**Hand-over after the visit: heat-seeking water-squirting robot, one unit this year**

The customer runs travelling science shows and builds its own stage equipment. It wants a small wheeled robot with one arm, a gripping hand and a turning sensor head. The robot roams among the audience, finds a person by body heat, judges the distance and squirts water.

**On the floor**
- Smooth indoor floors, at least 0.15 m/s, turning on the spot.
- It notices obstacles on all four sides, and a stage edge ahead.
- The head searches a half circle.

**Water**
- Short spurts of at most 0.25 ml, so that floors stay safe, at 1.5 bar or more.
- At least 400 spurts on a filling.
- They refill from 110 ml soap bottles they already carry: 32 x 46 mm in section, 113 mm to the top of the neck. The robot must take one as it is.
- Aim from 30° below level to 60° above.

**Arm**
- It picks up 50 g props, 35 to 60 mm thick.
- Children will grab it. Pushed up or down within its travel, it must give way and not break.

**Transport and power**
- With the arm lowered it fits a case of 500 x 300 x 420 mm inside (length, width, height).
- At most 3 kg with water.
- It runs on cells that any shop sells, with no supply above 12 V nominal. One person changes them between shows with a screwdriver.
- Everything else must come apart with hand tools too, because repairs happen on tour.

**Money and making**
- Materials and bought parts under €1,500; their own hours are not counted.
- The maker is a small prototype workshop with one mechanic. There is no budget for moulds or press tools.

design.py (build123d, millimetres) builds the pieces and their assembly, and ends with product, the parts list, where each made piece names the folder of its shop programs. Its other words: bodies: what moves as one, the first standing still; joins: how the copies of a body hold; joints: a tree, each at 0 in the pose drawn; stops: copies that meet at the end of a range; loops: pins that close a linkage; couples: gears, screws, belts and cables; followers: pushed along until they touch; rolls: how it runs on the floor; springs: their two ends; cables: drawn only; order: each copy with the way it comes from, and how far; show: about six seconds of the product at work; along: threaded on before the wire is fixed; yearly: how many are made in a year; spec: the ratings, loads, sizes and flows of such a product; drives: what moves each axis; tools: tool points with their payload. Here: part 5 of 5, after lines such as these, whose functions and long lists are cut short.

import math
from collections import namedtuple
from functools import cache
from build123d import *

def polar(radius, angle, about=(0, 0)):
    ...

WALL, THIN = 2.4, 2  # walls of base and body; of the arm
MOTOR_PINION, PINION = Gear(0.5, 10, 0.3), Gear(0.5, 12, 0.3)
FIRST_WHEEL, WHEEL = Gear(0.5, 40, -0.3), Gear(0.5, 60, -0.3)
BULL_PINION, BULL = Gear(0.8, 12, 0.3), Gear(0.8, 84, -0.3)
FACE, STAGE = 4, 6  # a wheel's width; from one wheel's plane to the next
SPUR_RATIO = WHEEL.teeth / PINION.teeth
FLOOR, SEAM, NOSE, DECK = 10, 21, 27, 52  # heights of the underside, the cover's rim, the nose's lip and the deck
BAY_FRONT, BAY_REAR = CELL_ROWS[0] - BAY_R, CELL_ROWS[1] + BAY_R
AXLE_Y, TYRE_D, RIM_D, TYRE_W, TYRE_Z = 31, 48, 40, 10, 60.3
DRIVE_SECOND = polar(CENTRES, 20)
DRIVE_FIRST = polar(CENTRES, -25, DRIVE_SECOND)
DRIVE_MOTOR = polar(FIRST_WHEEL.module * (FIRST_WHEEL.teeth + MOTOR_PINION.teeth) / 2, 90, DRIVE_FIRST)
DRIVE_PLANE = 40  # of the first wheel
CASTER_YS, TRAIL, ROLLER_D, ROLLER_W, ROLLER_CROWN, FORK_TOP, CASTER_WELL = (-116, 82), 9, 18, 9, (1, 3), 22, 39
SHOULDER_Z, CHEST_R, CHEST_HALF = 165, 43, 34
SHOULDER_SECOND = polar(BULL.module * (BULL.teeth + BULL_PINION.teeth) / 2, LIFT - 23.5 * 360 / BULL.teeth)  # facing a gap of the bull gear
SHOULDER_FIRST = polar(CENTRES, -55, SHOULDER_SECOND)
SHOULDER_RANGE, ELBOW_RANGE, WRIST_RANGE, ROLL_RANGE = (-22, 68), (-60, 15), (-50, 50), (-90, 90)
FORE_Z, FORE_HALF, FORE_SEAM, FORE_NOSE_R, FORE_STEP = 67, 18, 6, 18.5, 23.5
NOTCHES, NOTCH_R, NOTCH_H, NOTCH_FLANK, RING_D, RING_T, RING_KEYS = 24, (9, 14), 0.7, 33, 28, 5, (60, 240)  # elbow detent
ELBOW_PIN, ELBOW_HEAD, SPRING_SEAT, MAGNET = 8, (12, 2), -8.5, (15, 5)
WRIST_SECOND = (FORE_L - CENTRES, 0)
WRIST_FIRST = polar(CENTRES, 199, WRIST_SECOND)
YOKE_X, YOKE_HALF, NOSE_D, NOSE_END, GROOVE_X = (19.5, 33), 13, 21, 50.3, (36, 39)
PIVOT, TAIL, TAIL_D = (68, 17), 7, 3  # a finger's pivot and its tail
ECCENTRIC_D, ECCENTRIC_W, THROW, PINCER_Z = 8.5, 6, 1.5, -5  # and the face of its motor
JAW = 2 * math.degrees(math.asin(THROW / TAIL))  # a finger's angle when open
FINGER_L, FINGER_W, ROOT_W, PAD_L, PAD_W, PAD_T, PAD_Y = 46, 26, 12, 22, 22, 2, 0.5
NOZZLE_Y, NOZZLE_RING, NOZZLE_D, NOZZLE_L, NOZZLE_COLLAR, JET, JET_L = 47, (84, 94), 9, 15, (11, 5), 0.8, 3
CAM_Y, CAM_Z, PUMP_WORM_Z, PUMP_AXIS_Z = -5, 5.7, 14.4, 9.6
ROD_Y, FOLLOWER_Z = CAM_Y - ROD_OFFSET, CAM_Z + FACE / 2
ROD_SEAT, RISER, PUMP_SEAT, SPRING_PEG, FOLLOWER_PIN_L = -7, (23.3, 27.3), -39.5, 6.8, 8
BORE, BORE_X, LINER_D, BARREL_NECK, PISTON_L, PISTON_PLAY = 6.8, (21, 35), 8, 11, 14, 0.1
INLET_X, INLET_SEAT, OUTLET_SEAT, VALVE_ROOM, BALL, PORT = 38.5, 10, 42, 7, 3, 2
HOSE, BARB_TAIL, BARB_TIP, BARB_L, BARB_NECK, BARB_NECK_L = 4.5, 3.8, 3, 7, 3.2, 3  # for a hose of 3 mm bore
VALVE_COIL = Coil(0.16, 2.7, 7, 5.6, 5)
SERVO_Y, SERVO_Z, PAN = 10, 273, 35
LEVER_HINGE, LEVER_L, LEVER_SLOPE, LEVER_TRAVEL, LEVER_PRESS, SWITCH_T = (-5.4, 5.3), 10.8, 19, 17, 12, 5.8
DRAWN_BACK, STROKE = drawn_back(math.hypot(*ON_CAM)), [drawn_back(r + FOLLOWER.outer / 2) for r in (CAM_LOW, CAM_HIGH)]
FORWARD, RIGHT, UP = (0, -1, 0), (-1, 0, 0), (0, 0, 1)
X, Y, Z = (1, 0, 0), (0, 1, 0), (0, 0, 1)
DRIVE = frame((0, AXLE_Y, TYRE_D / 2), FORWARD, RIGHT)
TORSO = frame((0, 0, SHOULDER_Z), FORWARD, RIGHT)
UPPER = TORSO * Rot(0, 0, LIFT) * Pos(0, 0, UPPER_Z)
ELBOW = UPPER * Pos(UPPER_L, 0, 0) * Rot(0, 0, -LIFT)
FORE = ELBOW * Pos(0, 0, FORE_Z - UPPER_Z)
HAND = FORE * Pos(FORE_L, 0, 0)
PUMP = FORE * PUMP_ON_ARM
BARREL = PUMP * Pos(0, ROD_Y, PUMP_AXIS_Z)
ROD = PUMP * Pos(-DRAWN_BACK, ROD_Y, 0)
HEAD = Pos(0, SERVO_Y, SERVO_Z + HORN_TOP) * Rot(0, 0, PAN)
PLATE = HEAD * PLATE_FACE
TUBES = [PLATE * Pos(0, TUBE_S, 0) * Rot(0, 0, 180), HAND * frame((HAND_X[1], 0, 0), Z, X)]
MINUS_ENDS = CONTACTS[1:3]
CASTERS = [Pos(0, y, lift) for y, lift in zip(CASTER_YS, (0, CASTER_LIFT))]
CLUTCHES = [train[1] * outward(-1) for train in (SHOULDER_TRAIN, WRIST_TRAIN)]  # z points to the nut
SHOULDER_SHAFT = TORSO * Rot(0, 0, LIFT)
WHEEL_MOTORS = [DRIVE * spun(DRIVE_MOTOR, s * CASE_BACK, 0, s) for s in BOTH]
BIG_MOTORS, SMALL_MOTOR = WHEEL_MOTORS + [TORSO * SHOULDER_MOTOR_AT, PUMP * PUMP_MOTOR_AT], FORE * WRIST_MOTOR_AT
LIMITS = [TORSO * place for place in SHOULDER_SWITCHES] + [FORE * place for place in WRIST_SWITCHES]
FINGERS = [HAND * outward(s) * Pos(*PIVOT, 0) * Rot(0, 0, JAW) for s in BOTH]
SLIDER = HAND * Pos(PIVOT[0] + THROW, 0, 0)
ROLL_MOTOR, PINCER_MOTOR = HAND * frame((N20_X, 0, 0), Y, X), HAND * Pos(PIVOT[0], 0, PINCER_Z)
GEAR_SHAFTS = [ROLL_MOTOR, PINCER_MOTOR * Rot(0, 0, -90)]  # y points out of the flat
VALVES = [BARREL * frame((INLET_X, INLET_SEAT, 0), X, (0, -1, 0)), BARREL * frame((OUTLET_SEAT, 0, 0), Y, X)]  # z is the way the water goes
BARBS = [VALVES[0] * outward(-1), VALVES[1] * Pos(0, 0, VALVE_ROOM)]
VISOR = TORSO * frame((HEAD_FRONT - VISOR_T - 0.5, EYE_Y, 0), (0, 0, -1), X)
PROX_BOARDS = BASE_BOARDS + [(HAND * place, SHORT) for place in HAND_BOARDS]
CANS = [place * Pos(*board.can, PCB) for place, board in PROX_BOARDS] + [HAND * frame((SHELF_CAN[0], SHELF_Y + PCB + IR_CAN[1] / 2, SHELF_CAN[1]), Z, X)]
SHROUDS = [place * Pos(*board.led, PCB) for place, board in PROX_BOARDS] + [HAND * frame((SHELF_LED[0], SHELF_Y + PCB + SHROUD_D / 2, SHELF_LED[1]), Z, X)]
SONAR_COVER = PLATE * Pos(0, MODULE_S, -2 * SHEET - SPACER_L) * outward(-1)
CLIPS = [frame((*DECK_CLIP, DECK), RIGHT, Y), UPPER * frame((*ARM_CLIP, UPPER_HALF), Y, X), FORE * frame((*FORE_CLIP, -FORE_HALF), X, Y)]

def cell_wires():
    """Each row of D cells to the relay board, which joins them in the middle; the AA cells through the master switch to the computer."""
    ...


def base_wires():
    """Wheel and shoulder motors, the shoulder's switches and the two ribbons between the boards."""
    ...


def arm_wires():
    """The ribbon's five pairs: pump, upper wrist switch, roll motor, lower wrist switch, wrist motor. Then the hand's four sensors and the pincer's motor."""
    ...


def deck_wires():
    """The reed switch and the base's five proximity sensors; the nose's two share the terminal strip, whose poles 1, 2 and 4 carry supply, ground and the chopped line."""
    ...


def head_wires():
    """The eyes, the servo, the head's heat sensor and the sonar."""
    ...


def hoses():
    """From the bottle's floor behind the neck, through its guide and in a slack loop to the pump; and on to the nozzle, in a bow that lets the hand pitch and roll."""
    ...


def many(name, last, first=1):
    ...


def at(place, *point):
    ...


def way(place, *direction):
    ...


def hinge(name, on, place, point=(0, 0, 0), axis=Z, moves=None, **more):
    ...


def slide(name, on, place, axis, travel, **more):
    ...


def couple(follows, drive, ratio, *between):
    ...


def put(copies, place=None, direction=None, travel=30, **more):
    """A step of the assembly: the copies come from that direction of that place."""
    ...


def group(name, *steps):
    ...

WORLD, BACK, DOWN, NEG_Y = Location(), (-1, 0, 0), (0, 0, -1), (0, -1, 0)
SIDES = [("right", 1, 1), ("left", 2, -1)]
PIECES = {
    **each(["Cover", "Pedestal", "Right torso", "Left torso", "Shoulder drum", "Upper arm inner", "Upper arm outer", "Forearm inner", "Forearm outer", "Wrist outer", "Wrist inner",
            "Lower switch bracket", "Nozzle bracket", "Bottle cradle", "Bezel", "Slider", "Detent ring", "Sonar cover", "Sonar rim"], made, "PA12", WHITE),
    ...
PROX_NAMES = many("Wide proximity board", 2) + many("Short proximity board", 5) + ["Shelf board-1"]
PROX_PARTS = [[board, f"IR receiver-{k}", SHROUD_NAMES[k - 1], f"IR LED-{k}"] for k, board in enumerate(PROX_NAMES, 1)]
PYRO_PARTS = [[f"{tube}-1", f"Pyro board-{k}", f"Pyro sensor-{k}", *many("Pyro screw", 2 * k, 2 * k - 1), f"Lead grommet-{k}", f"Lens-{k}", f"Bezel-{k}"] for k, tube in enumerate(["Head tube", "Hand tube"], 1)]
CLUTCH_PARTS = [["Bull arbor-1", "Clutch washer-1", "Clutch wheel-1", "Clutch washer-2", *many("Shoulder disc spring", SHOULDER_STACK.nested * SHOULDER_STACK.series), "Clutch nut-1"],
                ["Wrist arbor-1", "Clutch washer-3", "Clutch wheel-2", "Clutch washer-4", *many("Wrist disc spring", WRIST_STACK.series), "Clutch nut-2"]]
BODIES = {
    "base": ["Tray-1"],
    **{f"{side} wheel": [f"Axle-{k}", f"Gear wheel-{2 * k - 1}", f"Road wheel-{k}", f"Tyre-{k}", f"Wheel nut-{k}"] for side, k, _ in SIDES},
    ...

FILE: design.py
JOINS = [
    *([f"Gear wheel-{k}", shaft, "press"] for k, shaft in enumerate(["Axle-1", "Arbor-1", "Axle-2", "Arbor-3", "Wrist shaft-1"], 1)),
    *([f"First wheel-{k}", shaft, "press"] for k, shaft in enumerate(["Arbor-2", "Arbor-4", "Arbor-5", "Arbor-6", "Cam shaft-1"], 1)),
    *([f"Worm-{k}", shaft, "press"] for k, shaft in enumerate(["Large motor shaft-3", "Small motor shaft-1", "Large motor shaft-4"], 1)),
    *([f"{a}-{k}", f"{b}-{k}", how] for k in (1, 2) for a, b, how in [
        ("Motor pinion", "Large motor shaft", "press"), ("Tyre", "Road wheel", "glue"), ("Caster pin", "Caster fork", "glue"),
        ("Finger pad", "Finger", "glue"), ("Pyro sensor", "Pyro board", "solder")]),
    ["Swivel outer ring-1", "Tray-1", "glue"], ["Swivel outer ring-2", "Caster bracket-1", "glue"], *([f"Cell spring-{k}", f"Cell contact-{k + 1}", "solder"] for k in (1, 2)),
    ["Pump cam-1", "Cam shaft-1", "press"], ["Gear pin-1", "Shoulder shaft-1", "press"], ["Gear pin-1", "Bull gear-1", "press"], ["Dog pin-1", "Shoulder shaft-1", "press"],
    ["Lead grommet-3", "Back plate-1", "glue"], ["Bottle-1", "Bottle cradle-1", "rests"], ["Master switch-1", "Box-1", "snap"],
    ["Piston-1", "Push rod-1", "press"], ["Follower pin-1", "Push rod-1", "glue"], ["Hand grommet-1", "Inner hand bracket-1", "glue"],
    *([copy, tube, "glue"] for tube, *_, grommet, _, bezel in PYRO_PARTS for copy in (grommet, bezel)), ["Nozzle-1", "Nozzle bracket-1", "glue"], ["Lead clamp-1", "Back plate-1", "glue"],
    *([copy, "Tray-1", "glue"] for copy in many("Cell contact", 4)),
    *([f"AA cell-{k}", f"AA holder-{(k + 3) // 4}", "snap"] for k in range(1, 9)),
    *([copy, "Cover-1", "glue"] for copy in ["Bottle cradle-1", "Connector block-1", "Wire clip-1", *many("Sensor stand", 2)]),
    ["Visor-1", "Right torso-1", "glue"], *([copy, "Visor-1", "glue"] for copy in many("Eye LED", 2)),
    *([copy, "Pump barrel-1", "glue"] for copy in ["Pump liner-1", *many("Hose barb", 2)]),
    *([f"Limit switch-{k}", base, "glue"] for k, base in enumerate(["Upper switch bracket-1", "Lower switch bracket-1", "Forearm outer-1", "Forearm outer-1"], 1)),
    *([board, base, "glue"] for board, base in zip(PROX_NAMES, ["Cover-1", "Cover-1", *many("Sensor stand", 2), "Caster bracket-1", "Outer hand bracket-1", "Inner hand bracket-1", "Outer hand bracket-1"])),
    *(join for board, can, shroud, lamp in PROX_PARTS for join in ([can, board, "solder"], [shroud, board, "glue"], [lamp, shroud, "glue"])),
    ["Wire clip-3", "Forearm inner-1", "glue"], *([f"Cable grommet-{k}", f"Wire clip-{k}", "glue"] for k in (1, 2, 3)),
    ["Wire clip-2", "Upper arm outer-1", "glue"], ["Magnet-1", "Upper arm inner-1", "glue"], ["Sonar-1", "Head plate-1", "glue"], ["Sonar module-1", "Sonar cover-1", "glue"],
]

JOINTS = [
    *(hinge(f"{side} {name}", "base", DRIVE, (*spot, s * z)) for side, _, s in SIDES for name, spot, z in [
        ("wheel", (0, 0), TYRE_Z + TYRE_W / 2), ("second", DRIVE_SECOND, DRIVE_PLANE + STAGE), ("first", DRIVE_FIRST, DRIVE_PLANE), ("motor", DRIVE_MOTOR, DRIVE_PLANE)]),
    *(hinge(f"{end} caster", "base", place, (0, 0, FORK_TOP + 4)) for end, place in zip(("front", "rear"), CASTERS)),
    *(hinge(f"{end} roller", f"{end} caster", place, (0, TRAIL, ROLLER_D / 2), RIGHT) for end, place in zip(("front", "rear"), CASTERS)),
    hinge("shoulder", "base", TORSO, (0, 0, CHEST_HALF - 5), moves="upper arm", range=list(SHOULDER_RANGE)),
    hinge("shoulder second", "base", TORSO, (*SHOULDER_SECOND, STAGE)), hinge("shoulder first", "base", TORSO, (*SHOULDER_FIRST, 0)), hinge("shoulder motor", "base", BIG_MOTORS[2]),
    hinge("elbow", "upper arm", ELBOW, moves="forearm", range=list(ELBOW_RANGE), holds_by=["Detent ring-1", "Forearm inner-1"]),
    slide("detent", "upper arm", FORE * Pos(0, 0, -FORE_SEAM), Z, (-NOTCH_H - 0.2, 0)),
    hinge("wrist", "forearm", HAND, range=list(WRIST_RANGE)),
    hinge("wrist second", "forearm", FORE, (*WRIST_SECOND, 0)), hinge("wrist first", "forearm", FORE, (*WRIST_FIRST, FORE_SEAM)), hinge("wrist motor", "forearm", SMALL_MOTOR),
    hinge("wrist roll", "wrist", HAND, (GROOVE_X[1], 0, 0), X, moves="hand", range=list(ROLL_RANGE)),
    hinge("pincer", "hand", PINCER_MOTOR, moves="eccentric"),  # each turn shuts the fingers as far as the sensor tube lets them, and opens them again
    slide("slider", "hand", SLIDER, X, (-2 * THROW - 0.2, 0.2)),
    *(hinge(f"{end} finger", "hand", place, range=[-round(JAW + 1), 1]) for end, place in zip(("upper", "lower"), FINGERS)),
    hinge("pump", "forearm", PUMP, (0, CAM_Y, CAM_Z), DOWN), hinge("pump motor", "forearm", BIG_MOTORS[3]), hinge("follower", "piston", ROD, (0, 0, FOLLOWER_Z)),
    slide("piston", "forearm", BARREL * Pos(BORE_X[0] + 5, 0, 0), X, (DRAWN_BACK - STROKE[1] - 0.15, DRAWN_BACK - STROKE[0] + 0.15)),
    *(slide(f"{end} valve", "forearm", place, Z, (0, 1), holds_by="load") for end, place in zip(("inlet", "outlet"), VALVES)),  # a ball floats 0.4 up on its spring, with no stop
    hinge("head", "base", HEAD, range=[-90 - PAN, 90 - PAN]),
    *(hinge(f"limit lever {k}", on, place, (*LEVER_HINGE, SWITCH_T / 2), DOWN, range=[0, LEVER_TRAVEL]) for k, (on, place) in enumerate(zip(("base", "base", "forearm", "forearm"), LIMITS), 1)),
]

COUPLES = [
    *(entry for side, k, _ in SIDES for entry in [
        couple(f"{side} second", f"{side} wheel", -SPUR_RATIO, f"Arbor-{2 * k - 1}", f"Gear wheel-{2 * k - 1}"),
        couple(f"{side} first", f"{side} second", -SPUR_RATIO, f"Arbor-{2 * k}", f"Gear wheel-{2 * k}"),
        couple(f"{side} motor", f"{side} first", -FIRST_WHEEL.teeth / MOTOR_PINION.teeth, f"Motor pinion-{k}", f"First wheel-{k}")]),
    couple("shoulder second", "shoulder", -BULL.teeth / BULL_PINION.teeth, "Bull arbor-1", "Bull gear-1"),
    couple("shoulder first", "shoulder second", -SPUR_RATIO, "Arbor-5", "Clutch wheel-1"),
    couple("shoulder motor", "shoulder first", -FIRST_WHEEL.teeth, "Worm-1", "First wheel-3"),
    couple("wrist second", "wrist", -SPUR_RATIO, "Wrist arbor-1", "Gear wheel-5"),
    couple("wrist first", "wrist second", -SPUR_RATIO, "Arbor-6", "Clutch wheel-2"),
    couple("wrist motor", "wrist first", FIRST_WHEEL.teeth, "Worm-2", "First wheel-4"),
    couple("pump motor", "pump", -FIRST_WHEEL.teeth, "Worm-3", "First wheel-5"),
]


def pressed(name, shaft, wheel, place, direction):
    return group(name, put(shaft), put(wheel, place, direction, 40))


def clutch_group(name, k):
    shaft, *stack = CLUTCH_PARTS[k]
    return group(name, put(shaft), *(put(copy, CLUTCHES[k], Z, 20) for copy in stack))


def motor_group(name, motor, shaft, gear, place):
    return group(name, put([motor, shaft]), put(gear, place, Z, 15))


def drive_steps(side, k, s):
    out, inward, title = (0, 0, s), (0, 0, -s), side.capitalize()
    return [
        pressed(f"{side} axle", f"Axle-{k}", f"Gear wheel-{2 * k - 1}", DRIVE, inward),
        pressed(f"{side} second", f"Arbor-{2 * k - 1}", f"Gear wheel-{2 * k}", DRIVE, inward),
        pressed(f"{side} first", f"Arbor-{2 * k}", f"First wheel-{k}", DRIVE, inward),
        motor_group(f"{side} motor", f"Large motor-{k}", f"Large motor shaft-{k}", f"Motor pinion-{k}", WHEEL_MOTORS[k - 1]),
        group(f"{side} wheel", put(f"Road wheel-{k}"), put(f"Tyre-{k}", DRIVE, out, 15)),
        group(f"{side} drive", put(f"{title} gearcase-1"), put(f"@{side} motor", DRIVE, inward, 40),
              *(put(copy, DRIVE, out, 40) for copy in [f"@{side} first", f"@{side} second", f"@{side} axle", f"{title} gearcase lid-1", many("Gearcase screw", 3 * k, 3 * k - 2), f"@{side} wheel", f"Wheel nut-{k}"])),
    ]


def prox_group(k):
    board, can, shroud, lamp = PROX_PARTS[k]
    up = (CANS[k], Z) if k < 7 else (HAND, Y)
    return [group(f"emitter {k + 1}", put(shroud), put(lamp, SHROUDS[k], DOWN, 15)), group(f"proximity {k + 1}", put(board), put(can, *up, 15), put(f"@emitter {k + 1}", *up, 15))]


def pyro_steps(k):
    tube, board, sensor, *screws, grommet, lens, bezel = PYRO_PARTS[k]
    return [group(f"pyro {k + 1}", put(board), put(sensor, TUBES[k], Z, 10)),
            group(f"tube {k + 1}", put(tube), *(put(copy, TUBES[k], Z, 45) for copy in (f"@pyro {k + 1}", screws, lens, bezel)), put(grommet, TUBES[k], BACK, 10))]


def caster_steps(k):
    return [put([f"Swivel outer ring-{k}", f"Swivel inner ring-{k}"], WORLD, DOWN), put(f"@caster {k}", WORLD, DOWN, 35), put(f"Caster washer-{k}", WORLD, UP), put(f"Caster screw-{k}", WORLD, UP)]


ORDER = [
    *(step for k in range(8) for step in prox_group(k)),
    *pyro_steps(0), *pyro_steps(1),
    *(group(f"minus end {k}", put(f"Cell contact-{k + 1}"), put(f"Cell spring-{k}", place, Z, 10)) for k, place in enumerate(MINUS_ENDS, 1)),
    *(group(f"caster {k}", put(f"Caster fork-{k}"), put(f"Caster roller-{k}", WORLD, DOWN), put(f"Caster pin-{k}", WORLD, X, 20)) for k in (1, 2)),
    *(group(f"clip {k}", put(f"Wire clip-{k}"), put(f"Cable grommet-{k}", place, Z, 10)) for k, place in enumerate(CLIPS, 1)),
    *drive_steps(*SIDES[0]), *drive_steps(*SIDES[1]),
    # torso
    motor_group("shoulder motor", "Large motor-3", "Large motor shaft-3", "Worm-1", BIG_MOTORS[2]),
    pressed("shoulder first", "Arbor-5", "First wheel-3", TORSO, DOWN), clutch_group("shoulder second", 0),
    group("shoulder shaft", put("Shoulder shaft-1"), put("Bull gear-1", TORSO, DOWN, 35), put(["Gear pin-1", "Dog pin-1"], SHOULDER_SHAFT, X)),
    group("eyes", put("Visor-1"), put(many("Eye LED", 2), VISOR, DOWN, 15)),
    group("torso", put("Left torso-1"), *(put(copy, TORSO, Z, 60) for copy in ["@shoulder motor", "@shoulder first", "@shoulder second", "@shoulder shaft", "Right torso-1"]),
          *(put(copy, TORSO, DOWN, 50) for copy in [many("Torso screw", 4), "Shoulder drum-1", "Drum screw-1"]),
          *(put(copy, TORSO, X, 20) for copy in ["@eyes", "Reed switch-1", many("Reed screw", 2)]),
          *(put(copy, TORSO, Z, 20) for copy in [["Upper switch bracket-1", "Lower switch bracket-1"], many("Switch bracket screw", 2), ["Limit switch-1", "Limit lever-1"], ["Limit switch-2", "Limit lever-2"]]),
          put("Pedestal-1", WORLD, DOWN, 40), put(many("Waist screw", 4), WORLD, DOWN, 45)),
    group("upper body", put("Cover-1"), put("@torso", WORLD, UP), put(many("Pedestal screw", 4), WORLD, DOWN, 45)),
    # forearm, wrist and hand
    motor_group("wrist motor", "Small motor-1", "Small motor shaft-1", "Worm-2", SMALL_MOTOR),
    pressed("wrist shaft", "Wrist shaft-1", "Gear wheel-5", FORE, DOWN), clutch_group("wrist second", 1), pressed("wrist first", "Arbor-6", "First wheel-4", FORE, Z),
    motor_group("pump motor", "Large motor-4", "Large motor shaft-4", "Worm-3", BIG_MOTORS[3]),
    group("cam", put("Cam shaft-1"), put("Pump cam-1", PUMP, DOWN, 20), put("First wheel-5", PUMP, Z, 20)),
    group("piston", put("Push rod-1"), put(["Follower outer ring-1", "Follower inner ring-1"], ROD, Y, 12), put("Follower pin-1", ROD, Z, 12), put("Piston-1", ROD, X, 10),
          put("Piston seal-1", in_place="opened")),
    group("barrel", put("Pump barrel-1"), put("Pump liner-1", BARREL, BACK, 20), *(put(f"{part}-1", BARREL, Y, 20) for part in ("Valve spring", "Valve ball", "Hose barb")),
          *(put(f"{part}-2", BARREL, X, 20) for part in ("Valve ball", "Valve spring", "Hose barb")), put("@piston", BARREL, BACK, 20), put("Pump spring-1", BARREL, BACK, 10)),
    *(group(name, put([f"{motor}-1", f"{motor} shaft-1"]), put(hub, GEAR_SHAFTS[k], Z, 15), put(f"Set screw-{k + 1}", GEAR_SHAFTS[k], Y, 10))
      for k, (name, motor, hub) in enumerate([("roll motor", "Roll motor", "Roll hub-1"), ("hand motor", "Hand motor", "Eccentric-1")])),
    group("inner bracket", put("Inner hand bracket-1"), put("Hand grommet-1", HAND, BACK, 10)),
    *(group(f"finger {k}", put(f"Finger-{k}"), put(f"Finger pad-{k}", FINGERS[k - 1], NEG_Y, 10)) for k in (1, 2)),
    group("nozzle", put("Nozzle bracket-1"), put("Nozzle-1", HAND, X)),
    group("forearm", put("Forearm inner-1"),
          *(put(copy, FORE, Z, 50) for copy in ["@wrist shaft", "@wrist second", "@wrist first", "@wrist motor", "Forearm outer-1", many("Forearm screw", 3),
                                                ["Limit switch-3", "Limit lever-3"], ["Limit switch-4", "Limit lever-4"]]),
          put("Wrist inner-1", HAND, DOWN), *(put(copy, HAND, Z) for copy in ["@roll motor", "Wrist outer-1", many("Wrist screw", 2)]), put("Inner hand half-1", HAND, DOWN),
          *(put(copy, HAND, Z) for copy in ["@tube 2", "Slider-1", many("Finger pin", 2), ["@finger 1", "@finger 2"], "Outer hand half-1", many("Hand screw", 2), "Outer hand bracket-1"]),
          put("@hand motor", HAND, DOWN), put("@inner bracket", HAND, DOWN),
          put(many("Hand bracket screw", 2), HAND, Z), put(many("Hand bracket screw", 4, 3), HAND, DOWN), put("@proximity 6", HAND, Z), put("@proximity 7", HAND, DOWN),
          put("@proximity 8", HAND, X), put("@nozzle", HAND, Y), put(many("Nozzle bracket screw", 2), HAND, Y), put("@clip 3", FORE, DOWN),
          *(put(copy, PUMP, Z) for copy in ["Pump case-1", many("Pump screw", 2), "@pump motor", "@barrel", "@cam", "Pump lid-1", many("Pump lid screw", 2)])),
    group("arm", put("Upper arm inner-1"), put("Magnet-1", UPPER, DOWN, 10),
          *(put(copy, UPPER, Z) for copy in ["Upper arm outer-1", many("Upper arm screw", 4), "@clip 2", "Detent spring-1", "Detent ring-1", "@forearm"]),
          put("Elbow pin-1", FORE, Z, 50),
          *(put(copy, UPPER, DOWN, 15) for copy in ["Elbow washer-1", "Lock washer-2", "Elbow screw-1"])),
    # head
    group("sonar cover", put("Sonar cover-1"), put("Sonar module-1", SONAR_COVER, DOWN, 15)),
    group("head", put("Head plate-1"), put("Sonar-1", PLATE, DOWN, 15), put(many("Plate bolt", 4), PLATE, Z),
          *(put(copy, PLATE, DOWN) for copy in ["Sonar rim-1", "Back plate-1", many("Plate nut", 4), "Lead grommet-3", "@sonar cover", many("Sonar cover screw", 2), "Lead clamp-1"])),
    group("rear caster", put("Caster bracket-1"), *caster_steps(2), put("@proximity 5", WORLD, Y)),
    # the whole, from the tray up
    put("Tray-1"), *caster_steps(1), *(put(copy, WORLD, DOWN, 40) for copy in [["Cell contact-1", "Cell contact-4"], "@minus end 1", "@minus end 2"]),
    put("@right drive", WORLD, UP, 50), put("@left drive", WORLD, UP, 50), put(many("Drive screw", 4), WORLD, UP, 40),
    put("@upper body", WORLD, UP, 45), put(many("Tray screw", 6), WORLD, DOWN),
    put("Box-1", WORLD, Y), put(many("Box screw", 4), WORLD, Y, 70), put("@rear caster", WORLD, Y, 50), put(many("Bracket screw", 2), WORLD, DOWN, 45),
    put(["Relay board-1", "Sensor board-1"], WORLD, Y, 55), put(many("Board screw", 8), WORLD, Y, 55),
    put("Master switch-1", WORLD, X), put(["AA holder-1", "AA contacts-1"], WORLD, X), put(["AA holder-2", "AA contacts-2"], WORLD, X), put(many("Holder screw", 4), WORLD, X),
    group("box lid", put("Box lid-1"), put("Computer board-1", WORLD, NEG_Y), put(many("Board screw", 12, 9), WORLD, NEG_Y)),
    put("@box lid", WORLD, Y, 40), put(many("Box lid screw", 4), WORLD, Y),
    put(many("Sensor stand", 2) + ["Bottle cradle-1", "@clip 1"], WORLD, UP, 20), put("Connector block-1", WORLD, UP, 20), *(put(f"@proximity {k + 1}", PROX_BOARDS[k][0], Z) for k in range(4)),
    put("@arm", TORSO, Z, 40), *(put(copy, TORSO, Z) for copy in ["Shoulder washer-1", "Lock washer-1", "Shoulder screw-1"]),
    *(put(copy, WORLD, UP, 45) for copy in ["Servo cradle-1", many("Cradle screw", 2), ["Servo-1", "Servo horn-1"], many("Servo washer", 4), many("Servo screw", 4), "@head", many("Horn screw", 2)]),
    put("@tube 1", PLATE, Z), put(many("Head tube screw", 2), PLATE, DOWN), put(["Bottle-1", "Bottle cap-1"], WORLD, UP),
    *(put(copy, WORLD, DOWN, 40) for copy in many("D cell", 4)),
    put("Battery door-1", turn={"at": [0, BAY_FRONT, FLOOR + WALL], "axis": [1, 0, 0], "angle": -15}, path=[[0, 5, -1.3], [0, 0, -20]]), put("Door screw-1", WORLD, DOWN),
    put(many("AA cell", 8), WORLD, X, 20),
]

product = {
    "name": "Heat-seeking water-squirting robot",
    "yearly": 1,
    "pieces": PIECES,
    "bodies": BODIES,
    "joins": JOINS,
    "joints": JOINTS,
    "couples": COUPLES,
    "stops": [{"joint": joint, "at": end, "between": between} for joint, limits, *between in [
        ("shoulder", SHOULDER_RANGE, "Upper arm inner-1", "Right torso-1"), ("elbow", ELBOW_RANGE, "Forearm inner-1", "Upper arm outer-1"), ("wrist", WRIST_RANGE, "Wrist inner-1", "Forearm inner-1"),
        ("wrist roll", ROLL_RANGE, "Inner hand half-1", "Wrist outer-1")] for end in limits],
    "loops": [{"type": "slot", "between": ["slider", body], "at": pin, "axis": way(HAND, *Z), "along": way(HAND, *Y)}
              for body, pin in zip(("eccentric", "upper finger", "lower finger"), [at(SLIDER, 0, 0, 0), *(at(place, *polar(TAIL, -90 - JAW / 2), 0) for place in FINGERS)])],
    "followers": [{"joint": "detent", "between": ["Detent ring-1", "Forearm inner-1"], "toward": 1}, {"joint": "piston", "between": ["Follower outer ring-1", "Pump cam-1"], "toward": 1},
                  *({"joint": f"limit lever {k}", "between": [f"Limit lever-{k}", "Upper arm inner-1" if k < 3 else "Wrist outer-1"], "toward": -1} for k in (1, 2, 3, 4))],
    "springs": [{"copy": "Detent spring-1", "from": ["upper arm", at(ELBOW, 0, 0, SPRING_SEAT)], "to": ["detent", at(FORE, 0, 0, -FORE_SEAM - RING_T)]},
                {"copy": "Pump spring-1", "from": ["forearm", at(PUMP, PUMP_SEAT, ROD_Y, FOLLOWER_Z)], "to": ["piston", at(ROD, ROD_SEAT, 0, FOLLOWER_Z)]},
                *({"copy": f"Valve spring-{k}", "from": ["forearm", at(place, 0, 0, VALVE_ROOM)], "to": [f"{end} valve", at(place, 0, 0, VALVE_ROOM - VALVE_COIL.fitted)]}
                  for k, (end, place) in enumerate(zip(("inlet", "outlet"), VALVES), 1))],
    "rolls": {"along": list(FORWARD), "wheels": [["right wheel", "Tyre-1"], ["left wheel", "Tyre-2"], ["front roller", "Caster roller-1"]]},
    # Ratings: the motor's torque and speed through the gearing, at 90 % for a spur stage and 40 % for a worm.
    # The peaks are what the cells' resistance allows, or where the clutch slips.
    "drives": [
        *({"joint": f"{side} wheel", "by": [f"Large motor-{k}", f"Large motor shaft-{k}"], "rated": 0.14, "peak": 0.39, "speed": 450} for side, k, _ in SIDES),  # 100 : 1
        {"joint": "shoulder", "by": ["Large motor-3", "Large motor shaft-3"], "rated": 0.9, "peak": 2, "speed": 32},  # 1400 : 1
        {"joint": "wrist", "by": ["Small motor-1", "Small motor shaft-1"], "rated": 0.22, "peak": 0.35, "speed": 59},  # 1000 : 1
        {"joint": "wrist roll", "by": ["Roll motor-1", "Roll motor shaft-1"], "rated": 0.08, "peak": 0.2, "speed": 80},  # a 10 ohm resistor keeps a stall under what its gears bear
        {"joint": "pincer", "by": ["Hand motor-1", "Hand motor shaft-1"], "rated": 0.045, "peak": 0.17, "speed": 360},
        {"joint": "pump", "by": ["Large motor-4", "Large motor shaft-4"], "rated": 0.03, "peak": 0.085, "speed": 1120},  # 40 : 1; the cam asks 0.018
        {"joint": "head", "by": ["Servo-1", "Servo horn-1"], "rated": 0.11, "peak": 0.33, "speed": 270},
    ],
    "tools": [{"on": "Outer hand half-1", "at": at(HAND, PIVOT[0] + FINGER_L - 3, 0, 0), "payload_kg": 0.05}],  # between the fingertips, ahead of the bezel: things 31 to 65 thick
    # Rails:  +3 V and -3 V, 2.5 A, from four D cells tapped in the middle, each through a resettable fuse and a pole of the 5 A contactor K9 on the relay board.
    #         12 V, 0.7 A, from eight AA cells through the master switch and a fuse; 5 V, 1.5 A, from it by the computer board's step-down converter.
    #         The contactor's coil hangs on 5 V, so the master switch takes the power from every motor.
    # Motors: right and left wheel (2.1 A stalled on these cells, 3.8 A if reversed): reed relays K1 to K4 work the gates of two 4 A transistor pairs; two pairs through the pedestal.
    #         shoulder (2.1 A): K5, K6 and their pair; wires up into the waist.  wrist (1.4 A): K7, K8 and their pair;  pump (2.1 A): IRLZ24;  roll (0.2 A): L293D; all three by the arm's ribbon.
    #         pincer (0.6 A): the L293D's other half; two wires beside the ribbon.  head servo (0.8 A): the computer's timer output, by the sensor board and the servo's own three wires.
    # Inputs: four limit switches, each in series with its relay's coil and read by a buffer; the shoulder's by two pairs, the wrist's by the ribbon.
    #         eight proximity sensors: lit in bursts, set by trimmers and held by quad timers on the sensor board, four wires each; the nose's two share five as far as the terminal strip.
    #         two heat sensors: analogue inputs, three wires each.  reed switch: buffer, a pair.  sonar: timer pins, a four-core lead.  eyes: latch, a pair and a plug each.
    # The serial plug, in a window of the box's lid, takes a cable only while a program is loaded. The last two cables are the water hoses, pushed over their barbs
    "cables": [*cell_wires(), *base_wires(), *arm_wires(), *deck_wires(), *head_wires(), *hoses()],
    "order": ORDER,
    "show": [
        {"move": {"roll": 90, "head": 90 - PAN, "shoulder": -20, "wrist": 45}, "seconds": 1.2},
        {"move": {"roll": 200, "head": -90 - PAN}, "seconds": 1.4},
        {"light": True, "move": {"head": -PAN, "shoulder": 15}, "seconds": 1.2},
        {"move": {"wrist": -8, "wrist roll": 45}, "seconds": 0.9},
        {"move": {"pump": 1080}, "seconds": 1.2, "steady": True},
        {"move": {"shoulder": 0, "wrist": 0, "wrist roll": 0, "head": 0, "pincer": 360}, "seconds": 1.2},
    ],
    "spec": {"size": [None, None, 381], "grams": 2500, "volts": 12,
             "flows": [{"of": "water", "bar": 1.5, "in": at(BARBS[0], 0, 0, BARB_L), "out": at(BARBS[1], 0, 0, BARB_L), "bore": JET,
                        "open": {"inlet valve": 1, "outlet valve": 1}, "shut": {"inlet valve": 0, "outlet valve": 0}}]},
}
